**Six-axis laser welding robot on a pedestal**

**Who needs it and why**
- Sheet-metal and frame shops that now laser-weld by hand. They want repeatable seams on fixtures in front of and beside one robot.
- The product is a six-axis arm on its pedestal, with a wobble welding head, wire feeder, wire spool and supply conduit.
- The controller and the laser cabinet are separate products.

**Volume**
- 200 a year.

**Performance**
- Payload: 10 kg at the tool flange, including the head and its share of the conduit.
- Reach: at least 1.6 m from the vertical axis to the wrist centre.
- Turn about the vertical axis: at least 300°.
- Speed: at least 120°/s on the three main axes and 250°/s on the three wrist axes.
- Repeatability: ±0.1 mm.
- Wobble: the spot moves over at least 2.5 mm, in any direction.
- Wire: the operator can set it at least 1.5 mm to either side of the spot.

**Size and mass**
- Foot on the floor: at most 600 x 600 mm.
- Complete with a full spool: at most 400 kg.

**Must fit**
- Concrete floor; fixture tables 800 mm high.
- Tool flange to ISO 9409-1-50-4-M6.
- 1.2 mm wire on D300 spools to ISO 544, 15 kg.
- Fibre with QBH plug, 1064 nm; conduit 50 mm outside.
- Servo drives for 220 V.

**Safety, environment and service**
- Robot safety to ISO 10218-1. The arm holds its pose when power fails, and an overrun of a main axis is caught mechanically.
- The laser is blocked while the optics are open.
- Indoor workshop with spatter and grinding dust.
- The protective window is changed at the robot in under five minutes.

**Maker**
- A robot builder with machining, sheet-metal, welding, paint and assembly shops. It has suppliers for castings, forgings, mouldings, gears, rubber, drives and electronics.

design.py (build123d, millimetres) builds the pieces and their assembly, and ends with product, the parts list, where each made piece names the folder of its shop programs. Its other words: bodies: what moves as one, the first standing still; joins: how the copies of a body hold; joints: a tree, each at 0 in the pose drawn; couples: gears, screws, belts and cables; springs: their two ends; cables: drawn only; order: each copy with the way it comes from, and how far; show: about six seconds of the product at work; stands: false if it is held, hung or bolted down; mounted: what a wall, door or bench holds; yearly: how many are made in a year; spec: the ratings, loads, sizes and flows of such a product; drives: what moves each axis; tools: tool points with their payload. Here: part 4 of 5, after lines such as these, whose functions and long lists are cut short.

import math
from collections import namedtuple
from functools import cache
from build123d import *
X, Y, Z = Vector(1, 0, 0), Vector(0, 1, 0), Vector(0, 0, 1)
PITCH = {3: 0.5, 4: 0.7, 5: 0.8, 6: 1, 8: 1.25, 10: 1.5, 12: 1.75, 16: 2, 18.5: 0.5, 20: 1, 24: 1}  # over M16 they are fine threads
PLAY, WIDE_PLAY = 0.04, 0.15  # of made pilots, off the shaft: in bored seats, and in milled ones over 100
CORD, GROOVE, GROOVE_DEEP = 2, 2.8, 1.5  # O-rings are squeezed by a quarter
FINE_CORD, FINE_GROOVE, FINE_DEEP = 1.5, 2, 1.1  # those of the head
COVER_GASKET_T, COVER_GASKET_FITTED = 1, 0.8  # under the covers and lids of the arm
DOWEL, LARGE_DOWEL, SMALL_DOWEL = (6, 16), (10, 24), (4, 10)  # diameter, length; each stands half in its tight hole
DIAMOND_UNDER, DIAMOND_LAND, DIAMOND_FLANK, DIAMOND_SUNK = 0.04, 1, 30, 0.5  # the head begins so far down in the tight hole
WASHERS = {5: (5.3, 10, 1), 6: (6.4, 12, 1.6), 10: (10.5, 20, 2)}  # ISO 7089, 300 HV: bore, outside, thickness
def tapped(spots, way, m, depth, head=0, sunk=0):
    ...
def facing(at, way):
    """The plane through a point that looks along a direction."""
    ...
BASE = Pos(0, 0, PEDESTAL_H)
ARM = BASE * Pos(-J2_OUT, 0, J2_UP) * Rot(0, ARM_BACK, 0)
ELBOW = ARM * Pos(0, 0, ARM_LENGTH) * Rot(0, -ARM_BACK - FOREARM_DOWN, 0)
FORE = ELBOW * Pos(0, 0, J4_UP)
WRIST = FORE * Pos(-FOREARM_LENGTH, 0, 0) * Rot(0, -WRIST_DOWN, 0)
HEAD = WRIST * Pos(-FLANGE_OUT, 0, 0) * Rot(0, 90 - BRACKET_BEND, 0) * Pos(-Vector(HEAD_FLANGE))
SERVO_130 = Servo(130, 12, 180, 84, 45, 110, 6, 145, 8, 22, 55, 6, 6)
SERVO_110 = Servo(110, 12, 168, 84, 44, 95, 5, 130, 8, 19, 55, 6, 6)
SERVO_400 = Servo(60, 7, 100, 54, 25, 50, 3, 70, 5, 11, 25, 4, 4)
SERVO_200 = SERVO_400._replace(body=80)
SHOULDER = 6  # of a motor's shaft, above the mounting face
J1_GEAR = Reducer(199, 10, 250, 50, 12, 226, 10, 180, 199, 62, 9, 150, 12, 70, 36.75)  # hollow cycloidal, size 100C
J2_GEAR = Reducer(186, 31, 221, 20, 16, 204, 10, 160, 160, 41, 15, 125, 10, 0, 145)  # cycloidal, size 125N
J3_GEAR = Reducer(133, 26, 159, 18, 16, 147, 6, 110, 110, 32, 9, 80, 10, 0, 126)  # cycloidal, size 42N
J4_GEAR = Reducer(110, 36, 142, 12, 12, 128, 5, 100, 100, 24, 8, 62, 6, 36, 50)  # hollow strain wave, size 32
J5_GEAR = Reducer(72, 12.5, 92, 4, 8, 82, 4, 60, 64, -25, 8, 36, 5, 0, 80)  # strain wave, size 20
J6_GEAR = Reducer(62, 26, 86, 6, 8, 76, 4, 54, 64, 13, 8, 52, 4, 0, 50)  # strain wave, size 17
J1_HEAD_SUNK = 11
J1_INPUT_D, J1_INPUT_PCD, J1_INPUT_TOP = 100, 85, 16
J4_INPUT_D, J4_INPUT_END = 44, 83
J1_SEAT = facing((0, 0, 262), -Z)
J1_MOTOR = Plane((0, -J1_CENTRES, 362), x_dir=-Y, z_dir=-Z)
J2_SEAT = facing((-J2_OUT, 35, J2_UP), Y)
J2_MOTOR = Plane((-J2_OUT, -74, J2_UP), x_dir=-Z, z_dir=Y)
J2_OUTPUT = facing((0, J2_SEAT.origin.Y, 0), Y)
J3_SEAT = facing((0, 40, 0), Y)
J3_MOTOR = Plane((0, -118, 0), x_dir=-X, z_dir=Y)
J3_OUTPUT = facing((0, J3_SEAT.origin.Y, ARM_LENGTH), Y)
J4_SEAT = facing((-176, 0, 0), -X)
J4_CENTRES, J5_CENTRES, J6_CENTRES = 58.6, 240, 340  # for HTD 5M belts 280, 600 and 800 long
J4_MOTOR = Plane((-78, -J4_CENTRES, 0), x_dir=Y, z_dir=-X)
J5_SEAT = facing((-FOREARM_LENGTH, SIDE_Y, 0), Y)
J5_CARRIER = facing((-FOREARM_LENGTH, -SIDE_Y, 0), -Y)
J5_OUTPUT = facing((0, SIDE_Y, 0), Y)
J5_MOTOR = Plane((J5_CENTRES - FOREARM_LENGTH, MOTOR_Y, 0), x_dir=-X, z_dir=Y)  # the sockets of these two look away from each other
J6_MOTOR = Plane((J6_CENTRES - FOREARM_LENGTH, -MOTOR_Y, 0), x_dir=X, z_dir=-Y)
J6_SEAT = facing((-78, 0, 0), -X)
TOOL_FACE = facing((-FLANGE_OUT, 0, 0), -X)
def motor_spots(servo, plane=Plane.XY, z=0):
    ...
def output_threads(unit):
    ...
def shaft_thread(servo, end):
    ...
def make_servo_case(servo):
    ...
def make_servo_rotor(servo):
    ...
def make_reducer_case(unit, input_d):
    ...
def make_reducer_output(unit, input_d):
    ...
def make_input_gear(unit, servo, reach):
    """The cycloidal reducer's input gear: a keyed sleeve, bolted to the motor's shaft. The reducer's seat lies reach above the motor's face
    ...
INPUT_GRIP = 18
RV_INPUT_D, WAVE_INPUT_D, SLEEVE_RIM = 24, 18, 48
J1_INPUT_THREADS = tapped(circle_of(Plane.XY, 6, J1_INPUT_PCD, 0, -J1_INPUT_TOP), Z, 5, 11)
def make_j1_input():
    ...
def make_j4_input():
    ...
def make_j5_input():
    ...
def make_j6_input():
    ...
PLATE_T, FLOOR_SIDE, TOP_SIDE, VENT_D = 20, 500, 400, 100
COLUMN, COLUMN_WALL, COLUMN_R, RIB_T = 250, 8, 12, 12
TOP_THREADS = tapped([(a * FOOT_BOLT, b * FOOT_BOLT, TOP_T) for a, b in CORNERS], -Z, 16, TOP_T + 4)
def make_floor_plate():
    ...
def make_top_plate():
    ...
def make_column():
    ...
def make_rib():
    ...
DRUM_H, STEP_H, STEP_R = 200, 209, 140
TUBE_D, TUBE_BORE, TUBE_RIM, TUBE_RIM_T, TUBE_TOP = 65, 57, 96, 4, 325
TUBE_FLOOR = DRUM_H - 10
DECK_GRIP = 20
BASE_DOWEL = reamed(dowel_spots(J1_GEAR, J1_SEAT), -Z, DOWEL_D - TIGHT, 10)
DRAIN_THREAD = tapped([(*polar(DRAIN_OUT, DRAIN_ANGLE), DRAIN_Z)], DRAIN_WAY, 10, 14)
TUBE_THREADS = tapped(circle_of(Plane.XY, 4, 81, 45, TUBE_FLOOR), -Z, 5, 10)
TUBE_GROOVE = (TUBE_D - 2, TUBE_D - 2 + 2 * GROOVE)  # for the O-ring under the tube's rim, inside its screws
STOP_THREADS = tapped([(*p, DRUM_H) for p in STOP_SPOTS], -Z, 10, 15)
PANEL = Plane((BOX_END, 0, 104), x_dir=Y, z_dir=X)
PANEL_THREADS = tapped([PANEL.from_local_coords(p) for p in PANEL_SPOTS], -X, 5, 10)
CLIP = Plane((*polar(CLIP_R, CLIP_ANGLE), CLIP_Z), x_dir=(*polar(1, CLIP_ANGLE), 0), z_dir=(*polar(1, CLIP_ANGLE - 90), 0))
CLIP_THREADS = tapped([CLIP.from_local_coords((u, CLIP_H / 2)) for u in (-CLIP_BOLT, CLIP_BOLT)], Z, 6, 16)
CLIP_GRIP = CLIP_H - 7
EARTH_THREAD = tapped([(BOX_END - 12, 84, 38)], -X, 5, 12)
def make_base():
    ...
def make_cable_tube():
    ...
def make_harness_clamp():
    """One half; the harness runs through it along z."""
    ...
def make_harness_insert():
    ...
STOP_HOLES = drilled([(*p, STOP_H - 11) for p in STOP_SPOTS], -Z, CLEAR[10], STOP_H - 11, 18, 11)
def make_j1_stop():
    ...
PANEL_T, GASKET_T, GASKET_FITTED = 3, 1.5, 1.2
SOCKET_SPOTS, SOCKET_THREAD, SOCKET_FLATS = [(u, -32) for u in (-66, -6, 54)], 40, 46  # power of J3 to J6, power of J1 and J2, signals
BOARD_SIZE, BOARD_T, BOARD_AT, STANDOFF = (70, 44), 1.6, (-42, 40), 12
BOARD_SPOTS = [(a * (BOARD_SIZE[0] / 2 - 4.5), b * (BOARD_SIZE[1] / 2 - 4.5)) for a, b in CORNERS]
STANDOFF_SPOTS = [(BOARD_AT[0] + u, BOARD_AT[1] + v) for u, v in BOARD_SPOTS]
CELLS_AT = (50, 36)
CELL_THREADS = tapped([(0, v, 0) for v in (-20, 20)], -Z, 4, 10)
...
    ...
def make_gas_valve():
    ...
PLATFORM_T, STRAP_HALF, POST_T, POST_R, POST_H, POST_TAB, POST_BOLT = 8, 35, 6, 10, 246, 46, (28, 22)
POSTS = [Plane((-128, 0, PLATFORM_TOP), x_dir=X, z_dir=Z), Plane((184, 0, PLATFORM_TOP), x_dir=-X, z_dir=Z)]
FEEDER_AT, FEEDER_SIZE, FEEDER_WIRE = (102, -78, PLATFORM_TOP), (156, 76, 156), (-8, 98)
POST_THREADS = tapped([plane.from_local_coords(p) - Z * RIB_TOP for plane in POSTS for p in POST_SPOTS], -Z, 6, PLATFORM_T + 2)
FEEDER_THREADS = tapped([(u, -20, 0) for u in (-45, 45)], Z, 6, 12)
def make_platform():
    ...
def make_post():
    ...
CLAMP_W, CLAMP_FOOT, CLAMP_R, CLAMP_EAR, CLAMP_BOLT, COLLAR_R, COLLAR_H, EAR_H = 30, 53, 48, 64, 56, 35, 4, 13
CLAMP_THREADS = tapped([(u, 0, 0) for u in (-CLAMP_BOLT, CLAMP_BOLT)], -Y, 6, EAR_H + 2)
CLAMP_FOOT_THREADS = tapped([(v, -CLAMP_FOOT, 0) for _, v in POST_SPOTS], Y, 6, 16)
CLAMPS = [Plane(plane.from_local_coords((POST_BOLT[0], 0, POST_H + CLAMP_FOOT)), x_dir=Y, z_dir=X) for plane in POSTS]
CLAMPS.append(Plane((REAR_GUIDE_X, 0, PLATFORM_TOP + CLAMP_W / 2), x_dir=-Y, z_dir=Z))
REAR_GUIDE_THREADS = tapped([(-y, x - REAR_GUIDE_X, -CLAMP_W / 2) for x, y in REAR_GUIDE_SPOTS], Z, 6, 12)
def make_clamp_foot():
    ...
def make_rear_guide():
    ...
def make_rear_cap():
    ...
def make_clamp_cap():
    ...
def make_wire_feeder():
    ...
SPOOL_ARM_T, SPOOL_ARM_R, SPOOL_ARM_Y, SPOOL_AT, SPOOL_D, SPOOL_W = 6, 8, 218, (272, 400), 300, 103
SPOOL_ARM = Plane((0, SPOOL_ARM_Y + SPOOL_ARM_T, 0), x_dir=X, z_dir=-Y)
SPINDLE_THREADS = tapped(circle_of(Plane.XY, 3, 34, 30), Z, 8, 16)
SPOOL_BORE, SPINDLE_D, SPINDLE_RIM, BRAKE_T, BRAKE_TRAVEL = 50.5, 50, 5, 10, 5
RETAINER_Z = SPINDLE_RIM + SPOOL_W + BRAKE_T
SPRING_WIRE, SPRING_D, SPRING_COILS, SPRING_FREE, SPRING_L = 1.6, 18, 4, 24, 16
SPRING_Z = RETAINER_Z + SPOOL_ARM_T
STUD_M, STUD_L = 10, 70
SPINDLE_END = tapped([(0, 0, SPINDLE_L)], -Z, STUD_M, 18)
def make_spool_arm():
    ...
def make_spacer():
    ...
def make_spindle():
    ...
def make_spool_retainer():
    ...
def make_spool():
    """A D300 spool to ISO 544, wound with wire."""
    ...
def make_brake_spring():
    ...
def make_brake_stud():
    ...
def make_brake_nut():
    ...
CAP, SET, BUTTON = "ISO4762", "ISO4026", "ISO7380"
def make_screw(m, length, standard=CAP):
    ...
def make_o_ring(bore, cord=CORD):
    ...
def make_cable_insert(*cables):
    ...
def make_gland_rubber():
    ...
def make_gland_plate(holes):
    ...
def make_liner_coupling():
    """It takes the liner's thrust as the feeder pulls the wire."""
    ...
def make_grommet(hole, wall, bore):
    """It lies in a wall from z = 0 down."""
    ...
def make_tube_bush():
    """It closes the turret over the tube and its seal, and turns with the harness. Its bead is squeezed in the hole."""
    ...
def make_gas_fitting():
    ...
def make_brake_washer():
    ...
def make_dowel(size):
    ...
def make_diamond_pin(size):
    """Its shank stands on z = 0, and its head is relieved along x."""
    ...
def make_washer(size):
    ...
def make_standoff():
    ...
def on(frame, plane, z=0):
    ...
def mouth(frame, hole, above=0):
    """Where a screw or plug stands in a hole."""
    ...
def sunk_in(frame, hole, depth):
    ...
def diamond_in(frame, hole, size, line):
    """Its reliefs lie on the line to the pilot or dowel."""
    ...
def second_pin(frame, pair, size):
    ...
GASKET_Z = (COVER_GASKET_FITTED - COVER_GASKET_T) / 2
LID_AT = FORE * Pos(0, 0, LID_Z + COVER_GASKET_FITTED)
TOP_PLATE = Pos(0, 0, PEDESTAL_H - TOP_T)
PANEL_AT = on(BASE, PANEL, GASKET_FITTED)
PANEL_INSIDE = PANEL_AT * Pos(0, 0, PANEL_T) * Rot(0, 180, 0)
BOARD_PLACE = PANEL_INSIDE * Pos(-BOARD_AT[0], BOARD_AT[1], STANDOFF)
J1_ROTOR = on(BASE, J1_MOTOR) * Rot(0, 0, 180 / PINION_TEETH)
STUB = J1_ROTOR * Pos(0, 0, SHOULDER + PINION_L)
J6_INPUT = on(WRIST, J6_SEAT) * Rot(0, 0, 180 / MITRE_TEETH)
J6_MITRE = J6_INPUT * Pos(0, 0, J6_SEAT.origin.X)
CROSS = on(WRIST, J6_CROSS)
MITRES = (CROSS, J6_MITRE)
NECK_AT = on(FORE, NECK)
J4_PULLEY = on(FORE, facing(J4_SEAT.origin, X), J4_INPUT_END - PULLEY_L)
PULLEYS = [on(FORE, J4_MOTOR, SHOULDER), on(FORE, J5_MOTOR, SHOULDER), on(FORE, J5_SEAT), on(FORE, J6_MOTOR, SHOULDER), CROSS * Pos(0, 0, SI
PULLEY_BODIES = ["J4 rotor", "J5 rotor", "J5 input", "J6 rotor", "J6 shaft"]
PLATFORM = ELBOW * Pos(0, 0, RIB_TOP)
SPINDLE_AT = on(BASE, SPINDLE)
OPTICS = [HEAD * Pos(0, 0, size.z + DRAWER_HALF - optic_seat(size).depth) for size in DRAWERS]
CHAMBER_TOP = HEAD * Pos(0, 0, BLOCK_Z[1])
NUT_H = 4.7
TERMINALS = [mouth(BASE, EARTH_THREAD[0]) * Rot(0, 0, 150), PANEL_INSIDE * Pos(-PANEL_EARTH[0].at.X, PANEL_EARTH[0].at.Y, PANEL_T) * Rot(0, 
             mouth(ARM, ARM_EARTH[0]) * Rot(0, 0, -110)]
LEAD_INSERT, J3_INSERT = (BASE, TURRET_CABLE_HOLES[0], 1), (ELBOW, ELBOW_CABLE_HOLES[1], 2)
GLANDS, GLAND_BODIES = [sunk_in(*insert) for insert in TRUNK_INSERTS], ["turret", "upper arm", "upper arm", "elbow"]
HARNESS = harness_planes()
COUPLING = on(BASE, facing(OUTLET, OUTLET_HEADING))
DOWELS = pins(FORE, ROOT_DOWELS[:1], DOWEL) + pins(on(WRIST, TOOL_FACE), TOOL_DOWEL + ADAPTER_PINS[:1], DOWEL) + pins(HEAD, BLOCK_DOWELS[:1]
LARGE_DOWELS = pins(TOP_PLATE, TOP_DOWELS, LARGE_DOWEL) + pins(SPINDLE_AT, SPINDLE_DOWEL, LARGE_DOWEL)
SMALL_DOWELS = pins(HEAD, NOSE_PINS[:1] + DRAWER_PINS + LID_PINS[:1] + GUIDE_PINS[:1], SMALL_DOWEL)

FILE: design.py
DIAMOND_PINS = ([diamond_in(frame, hole, DOWEL, plane.x_dir)
                 for frame, hole, plane in zip((BASE, ARM, ARM), BASE_DOWEL + ARM_DOWELS, (J1_SEAT, J2_OUTPUT, J3_OUTPUT))]
                + [second_pin(frame, pair, DOWEL) for frame, pair in ((FORE, ROOT_DOWELS), (on(WRIST, TOOL_FACE), ADAPTER_PINS), (HEAD, BLOCK_DOWELS))])
SMALL_DIAMOND_PINS = ([diamond_in(on(WRIST, TOOL_FACE), FLANGE_DOWEL[0], SMALL_DOWEL, X)]
                      + [second_pin(HEAD, pair, SMALL_DOWEL) for pair in (NOSE_PINS, LID_PINS, GUIDE_PINS)])
PLUGS = [(frame, h) for frame, holes in ((BASE, TURRET_PLUGS), (ARM, ARM_PLUGS), (ELBOW, ELBOW_PLUG), (NECK_AT, NECK_PLUGS), (BASE, HOOD_VENT)) for h in holes]

# Each set of screws: thread and length, the link that carries it, the tapped holes in their frame, and the grip. A set screw lies sunk.
# All go in with medium thread-locker, but for those of earth and drawers. Those of the reducers and of the J1 dog and stop are of class 12.9,
# and have hardened washers where they bear on aluminium.
Screws = namedtuple("Screws", "m length body frame holes grip standard washer", defaults=(CAP, False))
PULLEY_END = tapped([(0, 0, PULLEY_L - 1)], -Z, 4, 10)
SCREWS = {
    "foot": Screws(16, 35, "base", TOP_PLATE, TOP_THREADS, 16),
    "deck": Screws(12, 40, "base", on(BASE, J1_SEAT), output_threads(J1_GEAR), DECK_GRIP),
    "cable tube": Screws(5, 12, "base", BASE, TUBE_THREADS, TUBE_RIM_T),
    "J1 stop": Screws(10, 45, "base", BASE, STOP_THREADS, STOP_HOLES[0].depth),
    "panel": Screws(5, 12, "base", BASE, PANEL_THREADS, GASKET_FITTED + PANEL_T),
    "harness clamp": Screws(6, 70, "base", BASE, CLIP_THREADS, CLIP_GRIP),
    **{f"gland {k}": Screws(4, 35, body, place * Pos(0, 0, GLAND_L - GLAND_T), GLAND_THREADS, GLAND_L - GLAND_T)
       for k, (body, place) in enumerate(zip(GLAND_BODIES, GLANDS), 1)},
    "earth": Screws(5, 10, "base", BASE, EARTH_THREAD, TERMINAL_T),
    "panel earth": Screws(5, 10, "base", PANEL_AT, tapped([PANEL_EARTH[0].at - Z * (PANEL_T + TERMINAL_T)], -Z, 5, NUT_H), PANEL_T + TERMINAL_T),
    "cells": Screws(4, 12, "base", PANEL_AT * Pos(*CELLS_AT), CELL_THREADS, PANEL_T),
    "board": Screws(3, 6, "base", BOARD_PLACE, tapped([(*p, 0) for p in BOARD_SPOTS], -Z, 3, STANDOFF), BOARD_T),
    "J1 case": Screws(10, 55, "turret", BASE, J1_CASE_THREADS, J1_GEAR.flange - J1_HEAD_SUNK),
    "J1 motor": Screws(8, 25, "turret", BASE, J1_MOTOR_THREADS, SERVO_130.flange),
    "dog": Screws(8, 25, "turret", BASE, DOG_THREADS, DOG_T),
    "centre gear": Screws(5, 16, "J1 input", on(BASE, J1_SEAT), J1_INPUT_THREADS, GEAR_HOLES[0].depth),
    "pinion": Screws(6, 35, "J1 rotor", J1_ROTOR, shaft_thread(SERVO_130, SERVO_130.shaft), SHOULDER + PINION_L + STUB_L - SERVO_130.shaft),
    "J2 case": Screws(10, 40, "turret", BASE, J2_CASE_THREADS, J2_GEAR.flange),
    "J2 motor": Screws(8, 25, "turret", BASE, J2_MOTOR_THREADS, SERVO_130.flange),
    "J2 input": Screws(6, 30, "J2 rotor", on(BASE, J2_MOTOR), shaft_thread(SERVO_130, SERVO_130.shaft), INPUT_GRIP),
    "J3 input": Screws(6, 30, "J3 rotor", on(ELBOW, J3_MOTOR), shaft_thread(SERVO_110, SERVO_110.shaft), INPUT_GRIP),
    "J2 output": Screws(10, 45, "upper arm", on(ARM, J2_OUTPUT), output_threads(J2_GEAR), ARM_HOLES[0][0].depth, washer=True),
    "arm earth": Screws(5, 10, "upper arm", ARM, ARM_EARTH, TERMINAL_T),
    "J3 output": Screws(10, 40, "upper arm", on(ARM, J3_OUTPUT), output_threads(J3_GEAR), ARM_HOLES[1][0].depth, washer=True),
    "J3 case": Screws(6, 30, "elbow", ELBOW, J3_CASE_THREADS, J3_GEAR.flange),
    "J3 motor": Screws(8, 25, "elbow", ELBOW, J3_MOTOR_THREADS, SERVO_110.flange),
    "hatch": Screws(5, 16, "elbow", ELBOW, HATCH_THREADS, COVER_GASKET_FITTED + HATCH_GRIP),
    "port": Screws(4, 12, "elbow", ELBOW, PORT_THREADS, COVER_GASKET_FITTED + PORT_T),
    "neck": Screws(6, 50, "elbow", ELBOW, NECK_THREADS, NECK_GRIP),
    "J4 case": Screws(5, 20, "elbow", NECK_AT, J4_CASE_THREADS, J4_GEAR.flange),
    "pillars": Screws(5, 55, "elbow", NECK_AT, PILLAR_THREADS, PILLAR_L + MOTOR_PLATE_T),
    "J4 pulley": Screws(4, 8, "J4 input", J4_PULLEY, LARGE_SET, 0, SET),
    "root": Screws(6, 30, "forearm", on(FORE, J4_SEAT), output_threads(J4_GEAR), ROOT_GRIP, washer=True),
    "root lid": Screws(4, 12, "forearm", FORE, ROOT_LID_THREADS, COVER_GASKET_FITTED + ROOT_LID_T),
    "lid": Screws(4, 12, "forearm", FORE, LID_THREADS, COVER_GASKET_FITTED + LID_T),
    "lead clip": Screws(5, 12, "forearm", FORE, LEAD_CLIP_THREAD, LEAD_CLIP_T),
    "socket": Screws(4, 10, "forearm", LID_AT, IO_THREADS, 5),
    "covers": Screws(4, 10, "forearm", FORE, COVER_THREADS, COVER_GRIP),
    "J5 case": Screws(4, 14, "forearm", FORE, TINE_THREADS[:J5_GEAR.bolts], J5_GEAR.flange),
    "carrier": Screws(4, 14, "forearm", FORE, TINE_THREADS[J5_GEAR.bolts:], J5_GEAR.flange),
    "motor plates": Screws(4, 12, "forearm", FORE, PLATE_THREADS, MOTOR_PLATE_T),
    **{f"{axis} motor": Screws(5, 12, body, on(FORE, plane), tapped(motor_spots(SERVO_200), Z, 5, MOTOR_PLATE_T), SERVO_200.flange)
       for axis, body, plane in (("J4", "elbow", J4_MOTOR), ("J5", "forearm", J5_MOTOR), ("J6", "forearm", J6_MOTOR))},
    **{f"{body} disc": Screws(4, 10, body, place, PULLEY_END, 1 + RIM_T, BUTTON) for body, place in zip(PULLEY_BODIES, PULLEYS)},
    "J5 output": Screws(5, 16, "wrist", on(WRIST, J5_OUTPUT), output_threads(J5_GEAR), WRIST_WALL, washer=True),
    "trunnion": Screws(4, 12, "wrist", WRIST, TRUNNION_THREADS, TRUNNION_RIM_T),
    "J6 case": Screws(4, 16, "wrist", WRIST, J6_CASE_THREADS, J6_GEAR.flange),
    **{f"mitre {k}": Screws(4, 10, body, place, mitre_thread(), MITRE_TIP - MITRE_FRONT + MITRE_WASHER[2], BUTTON)
       for k, (body, place) in enumerate(zip(("J6 shaft", "J6 input"), MITRES), 1)},
    "flange": Screws(4, 14, "tool", on(WRIST, J6_SEAT), output_threads(J6_GEAR), TOOL_GRIP),
    "tool": Screws(6, 60, "tool", on(WRIST, TOOL_FACE), TOOL_THREADS, ADAPTER_T + BRACKET_T - 8),
    "bracket": Screws(6, 40, "tool", HEAD, BRACKET_THREADS, BRACKET_WEB),
    **{f"scanner {k + 1}": Screws(3, 10, "tool", HEAD, GALVO_THREADS[2 * k:2 * k + 2], 5) for k in (0, 1)},
    "chamber": Screws(4, 25, "tool", HEAD, CHAMBER_THREADS, CHAMBER_LID_T),
    "nose": Screws(4, 80, "tool", HEAD, NOSE_THREADS, BLOCK_Z[0] - NOSE_Z),
    "valve": Screws(4, 10, "tool", HEAD, VALVE_THREADS, 4),
    "shroud": Screws(4, 8, "tool", HEAD, SHROUD_THREADS, SHROUD_WALL),
    "cap": Screws(4, 10, "tool", HEAD, CAP_THREADS, SHROUD_WALL),
    "sleeve": Screws(6, 16, "tool", HEAD, CAP_SET[:1], FIBRE_AT[0] + SLEEVE_GROOVE / 2 + 16 - CAP_SET[0].at.X, SET),
    "sleeve side": Screws(6, 8, "tool", HEAD, CAP_SET[1:], FIBRE_AT[1] + SLEEVE_GROOVE / 2 + 8 - CAP_SET[1].at.Y, SET),
    "drawers": Screws(3, 8, "tool", HEAD, DRAWER_THREADS, DRAWER_FACE_T),
    "nozzle tube": Screws(5, 10, "tool", HEAD, NOSE_SET, (TUBE_SEAT.d - PLAY) / 2 + 10 - NOSE_HALF, SET),
    "blank": Screws(6, 6, "tool", HEAD, BLANK_THREAD, 0, BUTTON),
    "guide arm": Screws(4, 30, "tool", HEAD, GUIDE_THREADS, GUIDE_HOLES[0].depth),
    "holder": Screws(5, 25, "tool", on(HEAD, ADJUSTER), ADJUSTER_THREAD, HOLDER_L),
    "wire guide": Screws(4, 6, "tool", on(HEAD, HOLDER), HOLDER_SET, HOLDER_X + WIRE_GUIDE_D / 2 + 6 - HOLDER_L, SET),
    "platform": Screws(8, 20, "elbow", ELBOW, RIB_THREADS, PLATFORM_T),
    "posts": Screws(6, 12, "elbow", PLATFORM, POST_THREADS, POST_T),
    "feeder": Screws(6, 16, "elbow", ELBOW * Pos(FEEDER_AT), FEEDER_THREADS, PLATFORM_T),
    "rear guide": Screws(6, 16, "elbow", on(ELBOW, CLAMPS[2]), REAR_GUIDE_THREADS, PLATFORM_T),
    **{f"clamp {k}": Screws(6, 16, "elbow", on(ELBOW, plane), CLAMP_FOOT_THREADS, POST_T) for k, plane in enumerate(CLAMPS[:2], 1)},
    **{f"clamp cap {k}": Screws(6, 25, "elbow", on(ELBOW, plane), CLAMP_THREADS, EAR_H) for k, plane in enumerate(CLAMPS, 1)},
    "spool arm": Screws(10, 70, "turret", BASE, LUG_THREADS[:2], SPOOL_ARM_Y + SPOOL_ARM_T - LUG_Y),
    "spindle": Screws(8, 20, "turret", SPINDLE_AT, SPINDLE_THREADS, SPOOL_ARM_T),
}


def screw_name(screws):
    kind = {CAP: "Screw", SET: "Set screw", BUTTON: "Button screw"}[screws.standard]
    return f"{kind} M{screws.m}x{screws.length}"


def screw_places(name):
    return [mouth(s.frame, h, s.grip + (WASHERS[s.m][2] if s.washer else 0)) for s in SCREWS.values() if screw_name(s) == name for h in s.holes]


def washer_name(screws):
    return f"Washer M{screws.m}" if screws.washer else None


def washer_places(m):
    return [mouth(s.frame, h, s.grip) for s in SCREWS.values() if s.washer and s.m == m for h in s.holes]


def screw_copies(key, named=screw_name):
    """The names of a set's screws, or of its washers."""
    name, before = named(SCREWS[key]), list(SCREWS)[:list(SCREWS).index(key)]
    first = sum(len(SCREWS[k].holes) for k in before if named(SCREWS[k]) == name)
    return [f"{name}-{first + k + 1}" for k in range(len(SCREWS[key].holes))]


if __name__ == "__main__":
    rib, pillar, post, spacer = make_rib(), make_pillar(), make_post(), make_spacer()
    case_130, rotor_130, case_200, rotor_200 = make_servo_case(SERVO_130), make_servo_rotor(SERVO_130), make_servo_case(SERVO_200), make_servo_rotor(SERVO_200)
    small_pulley, pulley_disc = make_small_pulley(), make_pulley_disc()
    cover, motor_plate_60 = make_forearm_cover(), make_wrist_motor_plate()
    clamp_foot, clamp_cap, galvo, plug = make_clamp_foot(), make_clamp_cap(), make_galvo(), make_grease_plug()
    assembly = Compound(children=[
        Location() * make_floor_plate(),  # Floor plate-1
        Pos(0, 0, PLATE_T) * make_column(),  # Column-1
        *[Rot(0, 0, turn) * Pos(COLUMN / 2, RIB_T / 2, PLATE_T) * Rot(90, 0, 0) * rib for turn in range(0, 360, 90)],  # Rib
        TOP_PLATE * make_top_plate(),  # Top plate-1
        BASE * make_base(),  # Base-1
        BASE * Pos(0, 0, TUBE_FLOOR) * make_cable_tube(),  # Cable tube-1
        *[on(BASE, CLIP) * Rot(0, 0, turn) * make_harness_clamp() for turn in (0, 180)],  # Harness clamp
        on(BASE, HARNESS[len(SERVICE_LOOP)]) * make_harness_insert(),  # Harness insert-1
        BASE * Pos(0, 0, DRUM_H) * make_j1_stop(),  # J1 stop-1
        mouth(BASE, DRAIN_THREAD[0], -1) * make_screw(10, 10, SET),  # Drain plug-1
        BASE * Pos(0, 0, TUBE_FLOOR - GROOVE_DEEP / 2) * make_o_ring(TUBE_GROOVE[0]),  # Tube O-ring-1
        on(BASE, PANEL, (GASKET_FITTED - GASKET_T) / 2) * make_panel_gasket(),  # Panel gasket-1
        PANEL_AT * make_connector_panel(),  # Connector panel-1
        *[PANEL_AT * Pos(*p, PANEL_T) * make_base_socket() for p in SOCKET_SPOTS[:2]],  # Base socket
        PANEL_AT * Pos(*SOCKET_SPOTS[2], PANEL_T) * make_base_socket(),  # Encoder socket-1
        *[PANEL_AT * Pos(*p, -6) * make_nut(SOCKET_THREAD, SOCKET_FLATS, 6) for p in SOCKET_SPOTS],  # Socket nut
        *[place * make_ring_terminal() for place in TERMINALS],  # Ring terminal
        TERMINALS[1] * Pos(0, 0, TERMINAL_T) * make_nut(5, 8, NUT_H),  # Earth nut-1
        *[PANEL_INSIDE * Pos(-u, v, 0) * make_standoff() for u, v in STANDOFF_SPOTS],  # Standoff
        BOARD_PLACE * make_battery_board(),  # Battery board-1
        PANEL_AT * Pos(*CELLS_AT) * make_battery_pack(),  # Battery pack-1
        BASE * make_turret(),  # Turret-1

        BASE * Pos(0, 0, SEAL_Z + 1) * make_shaft_seal(SEAL),  # Shaft seal-1
        on(BASE, facing((DOG_X, 0, DOG_Z), -Z)) * make_j1_dog(),  # J1 dog-1
        *[mouth(BASE, h) * make_buffer() for h in J2_BUFFER_THREADS],  # Buffer
        *[on(BASE, plane, GROOVE_DEEP / 2) * make_o_ring(SERVO_130.pilot) for plane in (J1_MOTOR, J2_MOTOR)],  # Servo 130 O-ring
        on(ELBOW, J3_MOTOR, GROOVE_DEEP / 2) * make_o_ring(SERVO_110.pilot),  # Servo 110 O-ring-1
        sunk_in(*LEAD_INSERT) * make_cable_insert(*MAIN_LEADS),  # Lead insert-1
        *[place * make_gland_plate(GLAND_HOLES) for place in GLANDS],  # Gland plate
        *[place * Pos(0, 0, GLAND_T) * make_gland_rubber() for place in GLANDS],  # Trunk insert
        *[place * Pos(0, 0, GLAND_L - GLAND_T) * make_gland_plate(GLAND_THREADS) for place in GLANDS],  # Gland nut plate
        on(BASE, J1_SEAT) * make_reducer_case(J1_GEAR, J1_INPUT_D),  # J1 reducer case-1
        on(BASE, J1_SEAT) * make_reducer_output(J1_GEAR, J1_INPUT_D),  # J1 reducer output-1
        on(BASE, J1_SEAT) * make_j1_input(),  # J1 reducer input-1
        BASE * Pos(0, 0, GEAR_Z) * make_centre_gear(),  # Centre gear-1
        J1_ROTOR * Pos(0, 0, SHOULDER) * make_pinion(),  # Pinion-1
        STUB * make_pinion_stub(),  # Pinion stub-1
        STUB * Pos(0, 0, STUB_SHOULDER) * make_bearing_ring(SHAFT_BEARING, True),  # Pinion bearing outer-1
        STUB * Pos(0, 0, STUB_SHOULDER) * make_bearing_ring(SHAFT_BEARING, False),  # Pinion bearing inner-1
        *[on(BASE, plane) * case_130 for plane in (J1_MOTOR, J2_MOTOR)],  # Servo 130 case
        *[place * rotor_130 for place in (J1_ROTOR, on(BASE, J2_MOTOR))],  # Servo 130 rotor
        on(BASE, J2_SEAT) * make_reducer_case(J2_GEAR, RV_INPUT_D),  # J2 reducer case-1
        on(ARM, J2_OUTPUT) * make_reducer_output(J2_GEAR, RV_INPUT_D),  # J2 reducer output-1
        on(BASE, J2_MOTOR) * make_input_gear(J2_GEAR, SERVO_130, J2_SEAT.origin.Y - J2_MOTOR.origin.Y),  # J2 reducer input-1
        ARM * make_upper_arm(),  # Upper arm-1
        ELBOW * make_elbow(),  # Elbow-1
        *[mouth(ELBOW, h) * make_buffer(J3_BUFFER_H, J3_BUFFER_STUD) for h in J3_BUFFER_THREADS],  # J3 buffer
        on(ELBOW, HATCH) * make_elbow_cover(),  # Elbow cover-1
        on(ELBOW, HATCH_FACE, GASKET_Z) * make_elbow_gasket(),  # Elbow gasket-1
        on(ELBOW, PORT, COVER_GASKET_FITTED) * make_port_lid(),  # Port lid-1
        on(ELBOW, PORT, GASKET_Z) * make_port_gasket(),  # Port gasket-1
        sunk_in(*J3_INSERT) * make_cable_insert(*J3_LEADS),  # J3 lead insert-1
        on(ELBOW, J3_SEAT) * make_reducer_case(J3_GEAR, RV_INPUT_D),  # J3 reducer case-1
        on(ARM, J3_OUTPUT) * make_reducer_output(J3_GEAR, RV_INPUT_D),  # J3 reducer output-1
        on(ELBOW, J3_MOTOR) * make_input_gear(J3_GEAR, SERVO_110, J3_SEAT.origin.Y - J3_MOTOR.origin.Y),  # J3 reducer input-1
        on(ELBOW, J3_MOTOR) * make_servo_case(SERVO_110),  # Servo 110 case-1
        on(ELBOW, J3_MOTOR) * make_servo_rotor(SERVO_110),  # Servo 110 rotor-1
        NECK_AT * make_neck(),  # Neck-1
        on(FORE, J4_SEAT) * make_reducer_case(J4_GEAR, J4_INPUT_D),  # J4 reducer case-1
        on(FORE, J4_SEAT) * make_reducer_output(J4_GEAR, J4_INPUT_D),  # J4 reducer output-1
        on(FORE, J4_SEAT) * make_j4_input(),  # J4 reducer input-1
        on(FORE, J4_SEAT, J4_GEAR.out_z) * make_cable_sleeve(),  # Cable sleeve-1
        *[NECK_AT * Pos(*p, -NECK_SPIGOT - PILLAR_L) * pillar for p in PILLAR_SPOTS],  # Pillar
        on(FORE, J4_MOTOR) * make_j4_motor_plate(),  # J4 motor plate-1
        on(FORE, J4_MOTOR) * make_servo_case(SERVO_400),  # Servo 400 case-1
        on(FORE, J4_MOTOR) * make_servo_rotor(SERVO_400),  # Servo 400 rotor-1
        J4_PULLEY * make_large_pulley(),  # Large pulley-1
        *[place * small_pulley for place in PULLEYS],  # Small pulley
        *[place * Pos(0, 0, PULLEY_L) * pulley_disc for place in PULLEYS],  # Pulley disc
        on(FORE, J4_MOTOR, SHOULDER + BELT_Z) * make_belt(J4_CENTRES, LARGE_TEETH),  # J4 belt-1
        on(FORE, J5_SEAT, BELT_Z) * make_belt(J5_CENTRES, SMALL_TEETH),  # J5 belt-1
        on(FORE, J5_CARRIER, BELT_Z) * make_belt(J6_CENTRES, SMALL_TEETH),  # J6 belt-1
        FORE * make_forearm(),  # Forearm-1
        *[on(FORE, plane) * cover for plane in (J5_SEAT, J5_CARRIER)],  # Forearm cover
        *[on(FORE, plane, GASKET_Z) * make_forearm_gasket() for plane in (J5_SEAT, J5_CARRIER)],  # Forearm gasket
        on(FORE, THROAT) * make_end_cap(),  # End cap-1
        on(FORE, LEAD_CLIP) * make_lead_clip(),  # Lead clip-1
        on(FORE, ROOT_HATCH, COVER_GASKET_FITTED) * make_root_lid(),  # Root lid-1
        on(FORE, ROOT_HATCH, GASKET_Z) * make_root_gasket(),  # Root gasket-1
        LID_AT * make_forearm_lid(),  # Forearm lid-1
        FORE * Pos(0, 0, LID_Z + GASKET_Z) * make_lid_gasket(),  # Lid gasket-1
        LID_AT * Pos(IO_X, 0, LID_T) * make_io_socket(),  # Signal socket-1
        *[on(FORE, plane) * motor_plate_60 for plane in (J5_MOTOR, J6_MOTOR)],  # Wrist motor plate
        *[on(FORE, plane) * case_200 for plane in (J5_MOTOR, J6_MOTOR)],  # Servo 200 case
        *[on(FORE, plane) * rotor_200 for plane in (J5_MOTOR, J6_MOTOR)],  # Servo 200 rotor
        on(FORE, J5_SEAT) * make_reducer_case(J5_GEAR, WAVE_INPUT_D),  # J5 reducer case-1
        on(WRIST, J5_OUTPUT) * make_reducer_output(J5_GEAR, WAVE_INPUT_D),  # J5 reducer output-1
        on(FORE, J5_SEAT) * make_j5_input(),  # J5 reducer input-1
        on(FORE, J5_CARRIER) * make_bearing_carrier(),  # Bearing carrier-1
        on(FORE, J5_CARRIER, -WRIST_BEARING[2]) * make_bearing_ring(WRIST_BEARING, True),  # Wrist bearing outer-1
        CROSS * Pos(0, 0, OUTER_BEARING_Z) * make_bearing_ring(WRIST_BEARING, False),  # Wrist bearing inner-1
        WRIST * make_wrist(),  # Wrist-1
        CROSS * make_trunnion(),  # Trunnion-1
        CROSS * Pos(0, 0, TRUNNION_GROOVE[1] + TRUNNION_GROOVE[2] / 2) * make_o_ring(*TRUNNION_RING),  # Trunnion O-ring-1
        CROSS * Pos(0, 0, SPACER_Z) * make_shaft_seal(WRIST_SEAL),  # Wrist seal-1
        *[mouth(WRIST, h, -1) * make_screw(6, 8, SET) for h in WRIST_GREASE],  # Wrist plug
        *[CROSS * Pos(0, 0, z) * make_bearing_ring(SHAFT_BEARING, True) for z in (INNER_BEARING_Z, OUTER_BEARING_Z)],  # Shaft bearing outer
        *[CROSS * Pos(0, 0, z) * make_bearing_ring(SHAFT_BEARING, False) for z in (INNER_BEARING_Z, OUTER_BEARING_Z)],  # Shaft bearing inner
        CROSS * make_bearing_spacer(),  # Bearing spacer-1
        CROSS * make_cross_shaft(),  # Cross shaft-1
        on(CROSS, KEY_SEAT) * make_key(SERVO_200.key, KEY_L),  # Key-1
        CROSS * make_mitre_gear(1),  # Mitre gear-1
        J6_MITRE * make_mitre_gear(-1),  # Left-hand mitre gear-1
        *[on(place, MITRE_KEY_SEAT) * make_key(*MITRE_KEY) for place in MITRES],  # Mitre key
        *[place * Pos(0, 0, MITRE_BACK) * make_washer(MITRE_SHIM) for place in MITRES],  # Mitre shim
        *[place * Pos(0, 0, MITRE_FRONT - MITRE_WASHER[2]) * make_washer(MITRE_WASHER) for place in MITRES],  # Mitre washer
        on(WRIST, J6_SEAT) * make_reducer_case(J6_GEAR, WAVE_INPUT_D),  # J6 reducer case-1
        on(WRIST, J6_SEAT) * make_reducer_output(J6_GEAR, WAVE_INPUT_D),  # J6 reducer output-1
        J6_INPUT * make_j6_input(),  # J6 reducer input-1
        on(WRIST, TOOL_FACE) * make_tool_flange(),  # Tool flange-1
        on(WRIST, TOOL_FACE) * make_adapter(),  # Adapter-1
        HEAD * make_head_bracket(),  # Head bracket-1
        HEAD * make_optics_block(),  # Optics block-1
        *[on(HEAD, plane) * galvo for plane in GALVOS],  # Galvanometer
        on(HEAD, NEST) * make_fold_mirror(),  # Fold mirror-1
        CHAMBER_TOP * make_chamber_lid(),  # Chamber lid-1
        CHAMBER_TOP * Pos(0, 0, FINE_DEEP / 2) * make_lid_seal(),  # Lid seal-1
        *[mouth(*port, FINE_DEEP / 2) * make_o_ring(GALVO_D, FINE_CORD) for port in ((HEAD, *GALVO_SEAT), (CHAMBER_TOP, *CHAMBER_LID_SEAT))],  # Scanner O-ring
        mouth(CHAMBER_TOP, CHAMBER_LID_THREADS[0], FINE_DEEP / 2) * make_o_ring(CHAMBER_LID_THREADS[0].d, FINE_CORD),  # Collimator O-ring-1
        mouth(CHAMBER_TOP, CHAMBER_LID_THREADS[1], FINE_DEEP / 2) * make_o_ring(*HEAD_RING),  # Camera O-ring-1
        *[CHAMBER_TOP * Pos(x, y, SHROUD_WALL) * make_grommet(SHELF_HOLE, SHROUD_WALL, d) for x, y, d in SHELF_GROMMETS[:2]],  # Lead grommet
        *[CHAMBER_TOP * Pos(x, y, SHROUD_WALL) * make_grommet(SHELF_HOLE, SHROUD_WALL, d) for x, y, d in SHELF_GROMMETS[2:]],  # Hose grommet
        HEAD * Pos(*FIBRE_AT, BLOCK_Z[1] + CHAMBER_LID_T) * make_collimator(),  # Collimator-1
        HEAD * Pos(0, 0, BLOCK_Z[1] + CHAMBER_LID_T) * make_camera(),  # Camera-1
        on(HEAD, Plane((BLOCK_X[0], 0, DISPLAY_Z), x_dir=-Y, z_dir=-X)) * make_screen(DISPLAY, DISPLAY_T),  # Status display-1
        HEAD * make_shroud(),  # Shroud-1
        HEAD * make_shroud_cap(),  # Shroud cap-1
        HEAD * Pos(*FIBRE_AT, CAP_TOP) * make_conduit_sleeve(),  # Conduit sleeve-1
        HEAD * make_nose_block(),  # Nose block-1
        HEAD * Pos(0, 0, LENS_DRAWER.z) * make_drawer(LENS_DRAWER),  # Lens drawer-1
        HEAD * Pos(0, 0, WINDOW_DRAWER.z) * make_drawer(WINDOW_DRAWER),  # Drawer-1
        OPTICS[0] * make_optic(LENS_DRAWER.optic),  # Focus lens-1
        OPTICS[1] * make_optic(WINDOW_DRAWER.optic),  # Protective window-1
        *[place * Pos(0, 0, size.optic + LOCK_H) * make_lock_ring() for place, size in zip(OPTICS, DRAWERS)],  # Lock ring
        *[HEAD * Pos(0, 0, z + side * (DRAWER_HALF - 0.4)) * make_o_ring(*HEAD_RING) for side in (-1, 1) for z in DRAWER_ZS],  # Drawer O-ring
        HEAD * Pos(0, 0, BLOCK_Z[0] - FINE_DEEP / 2) * make_o_ring(*HEAD_RING),  # Nose O-ring-1
        *[mouth(*port) * make_drawer_switch() for port in (*[(HEAD, h) for h in SWITCH_THREADS], (CHAMBER_TOP, LID_SWITCH[0]))],  # Drawer switch
        HEAD * make_nozzle_tube(),  # Nozzle tube-1
        HEAD * make_nozzle(),  # Nozzle-1
        on(HEAD, GUIDE_ARM) * make_guide_arm(),  # Guide arm-1
        on(HEAD, HOLDER) * make_guide_holder(),  # Guide holder-1
        on(HEAD, WIRE) * make_wire_guide(),  # Wire guide-1
        on(HEAD, WIRE) * make_tip_nut(),  # Tip nut-1
        on(HEAD, ADJUSTER) * make_guide_adjuster(),  # Guide adjuster-1
        on(HEAD, ADJUSTER, ADJUSTER_TRAVEL + GUIDE_T) * make_nut(ADJUSTER_M, 18, 6),  # Adjuster nut-1
        HEAD * Pos(0, 0, BLOCK_Z[0]) * make_gas_valve(),  # Gas valve-1
        PLATFORM * make_platform(),  # Platform-1
        *[on(ELBOW, plane) * post for plane in POSTS],  # Post
        on(ELBOW, CLAMPS[2]) * make_rear_guide(),  # Rear guide-1
        *[on(ELBOW, plane) * clamp_foot for plane in CLAMPS[:2]],  # Clamp foot
        *[on(ELBOW, plane) * clamp_cap for plane in CLAMPS[:2]],  # Clamp cap
        on(ELBOW, CLAMPS[2]) * make_rear_cap(),  # Rear cap-1
        ELBOW * Pos(FEEDER_AT) * make_wire_feeder(),  # Wire feeder-1
        *[mouth(BASE, h) * spacer for h in LUG_THREADS[:2]],  # Spacer
        on(BASE, SPOOL_ARM) * make_spool_arm(),  # Spool arm-1
        SPINDLE_AT * make_spindle(),  # Spindle-1
        SPINDLE_AT * Pos(0, 0, SPINDLE_RIM) * make_spool(),  # Wire spool-1
        SPINDLE_AT * Pos(0, 0, RETAINER_Z - BRAKE_T) * make_brake_washer(),  # Brake washer-1
        COUPLING * make_liner_coupling(),  # Liner coupling-1
        COUPLING * Pos(0, 0, -SPOOL_ARM_T - 6) * make_nut(12, 18, 6),  # Coupling nut-1
        BASE * Pos(0, 0, HOOD_TOP) * make_tube_bush(),  # Tube bush-1
        mouth(HEAD, GAS_PORT[0]) * make_gas_fitting(),  # Gas fitting-1
        SPINDLE_AT * Pos(0, 0, RETAINER_Z) * make_spool_retainer(),  # Spool retainer-1
        mouth(SPINDLE_AT, SPINDLE_END[0], STUD_L - SPINDLE_END[0].depth) * make_brake_stud(),  # Brake stud-1
        SPINDLE_AT * Pos(0, 0, SPRING_Z) * make_brake_spring(),  # Brake spring-1
        SPINDLE_AT * Pos(0, 0, SPRING_Z + SPRING_L) * make_brake_nut(),  # Brake nut-1
        *[mouth(frame, h) * plug for frame, h in PLUGS],  # Grease plug
        *[place * make_dowel(DOWEL) for place in DOWELS],  # Dowel
        *[place * make_dowel(LARGE_DOWEL) for place in LARGE_DOWELS],  # Large dowel
        *[place * make_dowel(SMALL_DOWEL) for place in SMALL_DOWELS],  # Small dowel
        *[place * make_diamond_pin(DOWEL) for place in DIAMOND_PINS],  # Diamond pin
        *[place * make_diamond_pin(SMALL_DOWEL) for place in SMALL_DIAMOND_PINS],  # Small diamond pin
        *[place * make_washer(WASHERS[5]) for place in washer_places(5)],  # Washer M5
        *[place * make_washer(WASHERS[6]) for place in washer_places(6)],  # Washer M6
        *[place * make_washer(WASHERS[10]) for place in washer_places(10)],  # Washer M10
        *[place * make_screw(3, 6) for place in screw_places("Screw M3x6")],  # Screw M3x6
        *[place * make_screw(3, 8) for place in screw_places("Screw M3x8")],  # Screw M3x8
        *[place * make_screw(3, 10) for place in screw_places("Screw M3x10")],  # Screw M3x10
        *[place * make_screw(4, 8) for place in screw_places("Screw M4x8")],  # Screw M4x8
        *[place * make_screw(4, 10) for place in screw_places("Screw M4x10")],  # Screw M4x10
        *[place * make_screw(4, 12) for place in screw_places("Screw M4x12")],  # Screw M4x12
        *[place * make_screw(4, 14) for place in screw_places("Screw M4x14")],  # Screw M4x14
        *[place * make_screw(4, 16) for place in screw_places("Screw M4x16")],  # Screw M4x16
        *[place * make_screw(4, 25) for place in screw_places("Screw M4x25")],  # Screw M4x25
        *[place * make_screw(4, 30) for place in screw_places("Screw M4x30")],  # Screw M4x30
        *[place * make_screw(4, 35) for place in screw_places("Screw M4x35")],  # Screw M4x35

        *[place * make_screw(4, 80) for place in screw_places("Screw M4x80")],  # Screw M4x80
        *[place * make_screw(5, 10) for place in screw_places("Screw M5x10")],  # Screw M5x10
        *[place * make_screw(5, 12) for place in screw_places("Screw M5x12")],  # Screw M5x12
        *[place * make_screw(5, 16) for place in screw_places("Screw M5x16")],  # Screw M5x16
        *[place * make_screw(5, 20) for place in screw_places("Screw M5x20")],  # Screw M5x20
        *[place * make_screw(5, 25) for place in screw_places("Screw M5x25")],  # Screw M5x25
        *[place * make_screw(5, 55) for place in screw_places("Screw M5x55")],  # Screw M5x55
        *[place * make_screw(6, 12) for place in screw_places("Screw M6x12")],  # Screw M6x12
        *[place * make_screw(6, 16) for place in screw_places("Screw M6x16")],  # Screw M6x16
        *[place * make_screw(6, 25) for place in screw_places("Screw M6x25")],  # Screw M6x25
        *[place * make_screw(6, 30) for place in screw_places("Screw M6x30")],  # Screw M6x30
        *[place * make_screw(6, 35) for place in screw_places("Screw M6x35")],  # Screw M6x35
        *[place * make_screw(6, 40) for place in screw_places("Screw M6x40")],  # Screw M6x40
        *[place * make_screw(6, 50) for place in screw_places("Screw M6x50")],  # Screw M6x50
        *[place * make_screw(6, 60) for place in screw_places("Screw M6x60")],  # Screw M6x60
        *[place * make_screw(6, 70) for place in screw_places("Screw M6x70")],  # Screw M6x70
        *[place * make_screw(8, 20) for place in screw_places("Screw M8x20")],  # Screw M8x20
        *[place * make_screw(8, 25) for place in screw_places("Screw M8x25")],  # Screw M8x25
        *[place * make_screw(10, 40) for place in screw_places("Screw M10x40")],  # Screw M10x40
        *[place * make_screw(10, 45) for place in screw_places("Screw M10x45")],  # Screw M10x45
        *[place * make_screw(10, 55) for place in screw_places("Screw M10x55")],  # Screw M10x55
        *[place * make_screw(10, 70) for place in screw_places("Screw M10x70")],  # Screw M10x70
        *[place * make_screw(12, 40) for place in screw_places("Screw M12x40")],  # Screw M12x40
        *[place * make_screw(16, 35) for place in screw_places("Screw M16x35")],  # Screw M16x35
        *[place * make_screw(4, 6, SET) for place in screw_places("Set screw M4x6")],  # Set screw M4x6
        *[place * make_screw(4, 8, SET) for place in screw_places("Set screw M4x8")],  # Set screw M4x8
        *[place * make_screw(5, 10, SET) for place in screw_places("Set screw M5x10")],  # Set screw M5x10
        *[place * make_screw(6, 8, SET) for place in screw_places("Set screw M6x8")],  # Set screw M6x8
        *[place * make_screw(6, 16, SET) for place in screw_places("Set screw M6x16")],  # Set screw M6x16
        *[place * make_screw(4, 10, BUTTON) for place in screw_places("Button screw M4x10")],  # Button screw M4x10
        *[place * make_screw(6, 6, BUTTON) for place in screw_places("Button screw M6x6")],  # Button screw M6x6
    ])


# ---------------------------------------------------------------- product

def xyz(vector):
    return [round(c, 4) + 0 for c in vector]


def point(frame, at=(0, 0, 0)):
    return xyz((frame * Pos(Vector(at))).position)


def direction(frame, way):
    return xyz((frame * Pos(Vector(way).normalized())).position - frame.position)


def copies(name, *numbers):
    return [f"{name}-{k}" for k in numbers]


def ones(*names):
    """Copies by name; one without a number is the first."""
    return [name if name.rpartition("-")[2].isdigit() else f"{name}-1" for name in names]


def made(material, finish, *names):
    return {name: {"folder": name.lower().replace(" ", "_"), "material": material, "finish": finish} for name in names}


def thread(male, d, pitch, begin, end):
    return {"male": male, "d": d, "pitch": pitch, "from": xyz(begin), "to": xyz(end)}


def inner_threads(holes):
    return [thread(False, h.d, PITCH[h.d], h.at, h.at + h.way * h.depth) for h in holes]


def bought(what, finish, grams, female=(), male=(), material="steel"):
    threads = inner_threads(female) + [thread(True, d, pitch, (0, 0, 0), (0, 0, -length)) for d, pitch, length in male]
    return {"bought": what, "finish": finish, "material": material, "grams": grams, **({"threads": threads} if threads else {})}


def servo_pieces(name, servo, what, grams):
    what = f"AC servo motor {what} 220 V with 24 V brake, absolute encoder and shaft seal, {servo.frame} frame, shaft {servo.shaft_d} x {servo.shaft}"
    return {f"{name} case": bought(what, WHITE, 0.75 * grams), f"{name} rotor": bought(what, "steel", 0.25 * grams, shaft_thread(servo, servo.shaft))}


def reducer_pieces(axis, unit, what, grams, input_grams, finish="steel", input_threads=()):
    what = f"{what} {unit.ratio}:1 with output bearing, lip seals and flange O-rings"
    return {f"{axis} reducer case": bought(what, finish, 0.5 * (grams - input_grams)),
            f"{axis} reducer output": bought(what, "steel", 0.5 * (grams - input_grams), output_threads(unit)),
            f"{axis} reducer input": bought(what, "steel", input_grams, input_threads)}


WHITE, BLACK, GREY, SCREEN_BLUE = "#e6e6e3 paint", "#1b1b1b paint", "#a2a2a2 paint", "#14dce6 plastic"
GREY_ANODISED, RED_ANODISED, BLACK_ANODISED = "#a2a2a2 anodised aluminium", "#c8625a anodised aluminium", "#1b1b1b anodised aluminium"
GREY_RUBBER, GREY_PLASTIC = "#c4c4c2 rubber", "#c4c4c2 plastic"
GLAND_PARTS = ("Gland plate", "Trunk insert", "Gland nut plate")
STEEL, ALUMINIUM, CAST_ALUMINIUM = "mild steel S235", "aluminium 6061-T6", "aluminium A356"
BRIGHT_SCREWS = {screw_name(SCREWS[key]) for key in ("covers", "lid", "hatch", "J2 motor", "J2 case", "J6 case")}  # zinc-flaked, on the white castings

PIECES = {
    **made(STEEL, BLACK, "Floor plate", "Top plate", "Column", "Rib", "J1 stop", "Connector panel", "Spool arm", "Spool retainer"),
    **made("structural steel S355", BLACK, "Platform", "Post"),
    **made("ductile iron", BLACK, "Base"),
    **made("ductile iron", WHITE, "Turret"),
    # All but the two covers are A356-T6: solution treated at 540 C, quenched and aged at 155 C before they are machined; listed as A356
    **made(CAST_ALUMINIUM, WHITE, "Upper arm", "Elbow", "Elbow cover", "Neck", "Forearm", "Forearm cover", "Wrist"),
    **made(ALUMINIUM, WHITE, "Port lid", "Forearm lid", "Root lid"),
    **made("steel C45", WHITE, "J1 dog"),
    **made("steel C45", "steel", "Cable tube", "Pinion stub", "Cross shaft", "Trunnion", "Bearing spacer", "Bearing carrier"),
    **made("steel C45", "blackened steel", "Tool flange"),
    **made("case-hardening steel 16MnCr5", "steel", "Centre gear", "Pinion"),
    **made(STEEL, "zinc steel", "J4 motor plate", "Wrist motor plate", "Pulley disc"),
    **made(ALUMINIUM, "aluminium", "Pillar"),
    **made(ALUMINIUM, GREY_ANODISED, "Adapter", "Head bracket", "Optics block", "Chamber lid", "Nose block", "Guide holder"),
    "Guide arm": {**made(ALUMINIUM, GREY, "Guide arm")["Guide arm"], "threads": inner_threads(GUIDE_PIVOT)},
    "Guide adjuster": {**made("steel C45", "zinc steel", "Guide adjuster")["Guide adjuster"],
                       "threads": [thread(True, ADJUSTER_M, PITCH[ADJUSTER_M], (0, 0, 0), (0, 0, ADJUSTER_L - M12_RELIEF[1]))]},
    **made(ALUMINIUM, BLACK, "Shroud"),
    **made(ALUMINIUM, RED_ANODISED, "Drawer", "Lens drawer"),
    **made(ALUMINIUM, BLACK_ANODISED, "Shroud cap", "Rear guide", "Rear cap", "Clamp foot", "Clamp cap", "Spacer"),
    "Spindle": {**made(ALUMINIUM, BLACK_ANODISED, "Spindle")["Spindle"], "threads": inner_threads(SPINDLE_END)},
    "Nozzle": {**made("copper", "copper", "Nozzle")["Nozzle"],
               "threads": [thread(True, NOZZLE_M, PITCH[NOZZLE_M], (0, 0, NOZZLE_L + M12_RELIEF[1]), (0, 0, NOZZLE_L + NOZZLE_THREAD))]},
    "Nozzle tube": {**made(ALUMINIUM, GREY_ANODISED, "Nozzle tube")["Nozzle tube"], "threads": inner_threads(BARREL_THREAD)},
    **made("acetal (POM)", "white plastic", "Cable sleeve"),
    **made("rubber NBR", "black rubber", "Panel gasket"),
    **made("rubber NBR", GREY_RUBBER, "Elbow gasket", "Port gasket", "Forearm gasket", "Lid gasket", "Root gasket"),
    **made("stainless steel 304", "steel", "Brake spring"),
    **made("FR4", "green", "Battery board"),
    **servo_pieces("Servo 130", SERVO_130, "2 kW 9.55 N m at 2000 rpm, 3600 rpm at most,", 11500),
    **servo_pieces("Servo 110", SERVO_110, "1.2 kW 4 N m at 3000 rpm, 3600 rpm at most,", 7000),
    **servo_pieces("Servo 400", SERVO_400, "400 W 1.27 N m at 3000 rpm, 5000 rpm at most,", 1700),
    **servo_pieces("Servo 200", SERVO_200, "200 W 0.64 N m at 3000 rpm, 5000 rpm at most,", 1300),
    **reducer_pieces("J1", J1_GEAR, "hollow cycloidal reducer size 100C", 19500, 900, BLACK, J1_INPUT_THREADS),
    **reducer_pieces("J2", J2_GEAR, "cycloidal reducer size 125N", 13900, 450, WHITE),
    **reducer_pieces("J3", J3_GEAR, "cycloidal reducer size 42N", 6300, 620, WHITE),
    **reducer_pieces("J4", J4_GEAR, "hollow strain wave reducer size 32", 3600, 270),
    **reducer_pieces("J5", J5_GEAR, "strain wave reducer size 20", 980, 35, input_threads=shaft_thread(SERVO_200, SERVO_200.shaft - SHOULDER)),
    **reducer_pieces("J6", J6_GEAR, "strain wave reducer size 17", 760, 110, WHITE, mitre_thread(J6_SEAT.origin.X)),
    **{f"{axis} belt": bought(f"toothed belt HTD {length}-5M-9", "black rubber", length / 30, material="rubber")
       for axis, length in (("J4", 280), ("J5", 600), ("J6", 800))},
    **{name: bought(f"hardened spiral mitre gear module 1.5, 20 teeth, {hand} hand, bore 10 with keyway", "steel", 40)
       for name, hand in (("Mitre gear", "right"), ("Left-hand mitre gear", "left"))},
    "Mitre key": bought("parallel key DIN 6885 A 3 x 3 x 10", "steel", 0.7),
    "Mitre shim": bought("shim ring DIN 988 10 x 16 x 0.5", "steel", 0.5),
    "Mitre washer": bought("large washer ISO 7093 4.3 x 12 x 1", "steel", 0.8),
    "Small pulley": bought("toothed pulley HTD 24-5M-09 with one flange, anodised, bore 11 with keyway", "aluminium", 38, material="aluminium"),
    "Large pulley": bought("toothed pulley HTD 40-5M-09 with one flange, anodised, bore 44 with two threads M4", "aluminium", 70, LARGE_SET,
                           material="aluminium"),
    **{f"Shaft bearing {side}": bought("sealed ball bearing 6902-2RS 15 x 28 x 7", "steel", grams) for side, grams in (("outer", 11), ("inner", 5))},
    **{f"Pinion bearing {side}": bought("open ball bearing 6902 15 x 28 x 7", "steel", grams) for side, grams in (("outer", 11), ("inner", 5))},
    **{f"Wrist bearing {side}": bought("sealed ball bearing 6808-2RS 40 x 52 x 7", "steel", 17) for side in ("outer", "inner")},
    "Shaft seal": bought("radial shaft seal with dust lip DIN 3760 AS 65 x 85 x 10", "black rubber", 35, material="rubber NBR"),
    "Wrist seal": bought("radial shaft seal with dust lip DIN 3760 AS 18 x 28 x 7", "black rubber", 4, material="rubber NBR"),
    "End cap": bought("ribbed rubber plug for an 80 mm hole", "black rubber", 25, material="rubber NBR"),
    "Tube bush": bought("split multiple cable seal 70 for cables of 18, 16, 12, 12, 6 and 6", GREY_RUBBER, 42, material="rubber NBR"),
    **{name: bought(f"split cable insert {CABLE_HOLE} for cables of {power} and {signal}", GREY_RUBBER, 20, material="rubber NBR")
       for name, (power, signal) in (("Lead insert", MAIN_LEADS), ("J3 lead insert", J3_LEADS))},
    **{name: bought("split compression cable gland 45 with brass thread inserts, for cables of 18 and 16", finish, grams, threads, material=material)
       for name, finish, grams, threads, material in (("Gland plate", GREY_PLASTIC, 9, (), "PA6-GF30"), ("Trunk insert", GREY_RUBBER, 28, (), "rubber NBR"),
                                                      ("Gland nut plate", GREY_PLASTIC, 10, GLAND_THREADS, "PA6-GF30"))},
    **{f"{name} O-ring": {"bought": f"ORING {bore}x{cord}"} for name, bore, cord in (
        ("Tube", TUBE_GROOVE[0], CORD), ("Servo 130", SERVO_130.pilot, CORD), ("Servo 110", SERVO_110.pilot, CORD), ("Trunnion", *TRUNNION_RING),
        ("Drawer", *HEAD_RING), ("Nose", *HEAD_RING), ("Camera", *HEAD_RING), ("Scanner", GALVO_D, FINE_CORD),
        ("Collimator", CHAMBER_LID_THREADS[0].d, FINE_CORD))},
    "Lid seal": bought("endless O-ring cord 1.5 mm, 316 round", "black rubber", 0.7, material="rubber NBR"),
    "Lock ring": bought("threaded retaining ring M18.5 x 0.5 for 18 mm optics", "aluminium", 0.4, male=[(LOCK_M, PITCH[LOCK_M], LOCK_H)], material="aluminium"),
    **{f"{name} grommet": bought(f"grommet 9 x 2.5, bore {bore}", "black rubber", 0.7, material="rubber NBR") for name, bore in (("Lead", 4), ("Hose", 6))},
    "Ring terminal": bought("ring terminal M5 for 4 mm2, serrated", "tinned copper", 2, material="copper"),
    "Harness clamp": bought("half of a block clamp DIN 3015-1 size 6, bore 45", "aluminium", 150, material="aluminium"),
    "Harness insert": bought("split clamp insert 45 for cables of 18, 16, 12, 12, 6 and 6", "black rubber", 33, material="rubber NBR"),
    "Lead clip": bought("rubber-lined clip DIN 3016-1, bore 15, band 12, for M5", "zinc steel", 8),
    "Earth nut": {"bought": "ISO4032 M5"},
    "Liner coupling": bought("bulkhead coupling M12 for an 8 mm wire liner", "brass", 35, male=[(12, PITCH[12], 15)], material="brass"),
    **{name: {"bought": "ISO4035 M12"} for name in ("Coupling nut", "Adjuster nut")},
    "Brake washer": bought("felt washer 80 x 51 x 10", "dark grey felt", 7, material="felt"),
    "Brake stud": {"bought": f"ROD M{STUD_M}x{STUD_L}"},
    "Brake nut": {"bought": f"DIN466 M{STUD_M}"},
    "Gas fitting": bought("push-in fitting M5 for 6 mm tube", "brass", 7, male=[(5, PITCH[5], 4)], material="brass"),
    "Key": bought("parallel key DIN 6885 A 4 x 4 x 8", "steel", 1),
    **{name: {"bought": f"ISO2338 {d}x{length}"} for name, (d, length) in (("Dowel", DOWEL), ("Large dowel", LARGE_DOWEL), ("Small dowel", SMALL_DOWEL))},
    **{name: bought(f"hardened diamond locating pin {d} x {length}, shank m6, head {d - DIAMOND_UNDER:g}", "steel", grams)
       for name, (d, length), grams in (("Diamond pin", DOWEL, 2.7), ("Small diamond pin", SMALL_DOWEL, 0.8))},
    **{f"Washer M{m}": {"bought": f"ISO7089 M{m}"} for m in WASHERS},
    "Standoff": {"bought": f"STANDOFF M3x{STANDOFF}"},
    "Grease plug": bought("screw plug M10 with sealing washer", WHITE, 14, male=[(10, PITCH[10], 9)]),
    "Drain plug": bought("socket screw plug M10 with sealing coat", "blackened steel", 5, male=[(10, PITCH[10], 10)]),
    "Wrist plug": bought("socket screw plug M6 with sealing coat", "zinc steel", 1.5, male=[(6, PITCH[6], 8)]),
    "Buffer": bought("polyurethane stop buffer 50 x 45, 92 Shore A, with M10 stud", WHITE, 135, male=[(BUFFER_M, PITCH[BUFFER_M], 15)], material="TPU"),
    "J3 buffer": bought("polyurethane stop buffer 50 x 15, 92 Shore A, with M10 stud", WHITE, 65, male=[(BUFFER_M, PITCH[BUFFER_M], J3_BUFFER_STUD)],
                        material="TPU"),
    **{name: bought(f"keyed circular panel socket M40 with plug hood, {poles}", "#1b1b1b plastic", 170, male=[(SOCKET_THREAD, 1.5, 16)], material="PA6")
       for name, poles in (("Base socket", "21 poles of 500 V 13 A, 26 A for 3 s"), ("Encoder socket", "screened, 55 poles of 60 V 5 A"))},
    "Socket nut": {**bought("lock nut M40 x 1.5", "#1b1b1b plastic", 5, material="PA6"), "threads": [thread(False, SOCKET_THREAD, 1.5, (0, 0, 6), (0, 0, 0))]},
    "Battery pack": bought("holder with two primary cells ER26500 3.6 V", "dark grey plastic", 130, CELL_THREADS, material="ABS"),
    "Signal socket": bought("keyed user signal socket, 12 poles, with gasket and cap", WHITE, 35, material="PA6"),
    "Galvanometer": bought("galvanometer scanner +-15 V with 1064 nm mirror, position sensor and built-in servo driver, +-10 degrees", GREY, 160),
    "Fold mirror": bought("dichroic fold mirror 1064 nm in a 25 mm cube mount", BLACK_ANODISED, 25, material="aluminium"),
    "Drawer switch": bought("inductive proximity switch M5, factor 1 (1 mm on all metals), flush, 24 V, normally open", "steel", 6,
                            male=[(5, PITCH[5], SWITCH_L)]),
    "Collimator": bought("water-cooled collimator f 60 with QBH fibre socket and lockable focusing ring", "aluminium", 420, male=[(24, PITCH[24], 7)],
                         material="aluminium"),
    "Camera": bought("seam camera 12 V with lens", "black paint", 110, male=[(20, PITCH[20], 7)], material="aluminium"),
    "Status display": bought("serial LCD module 2.8 inch 12 V", SCREEN_BLUE, 25, material="glass"),
    "Focus lens": bought("fused silica focus lens 18 mm f 254", "clear", 2, material="glass"),
    "Protective window": bought("fused silica protective window 18 x 2", "clear", 1, material="glass"),
    "Conduit sleeve": bought("corrugated swivel end sleeve with locking teeth for 50 mm conduit", "#262626 plastic", 150, material="PA6"),
    "Wire guide": {**bought("wire feed tube 8 mm with 1.2 mm tip and liner coupling", "brass", 80, material="brass"),
                   "threads": [thread(True, 8, PITCH[8], Z * TIP_NUT[1], Z * (TIP_NUT[1] + 12))]},
    "Tip nut": bought("union nut M8 for the wire tip", "brass", 9, tapped([Z * sum(TIP_NUT[1:])], -Z, 8, TIP_NUT[2]), material="brass"),
    "Gas valve": bought("shield gas solenoid valve 24 V", GREY, 220, material="aluminium"),
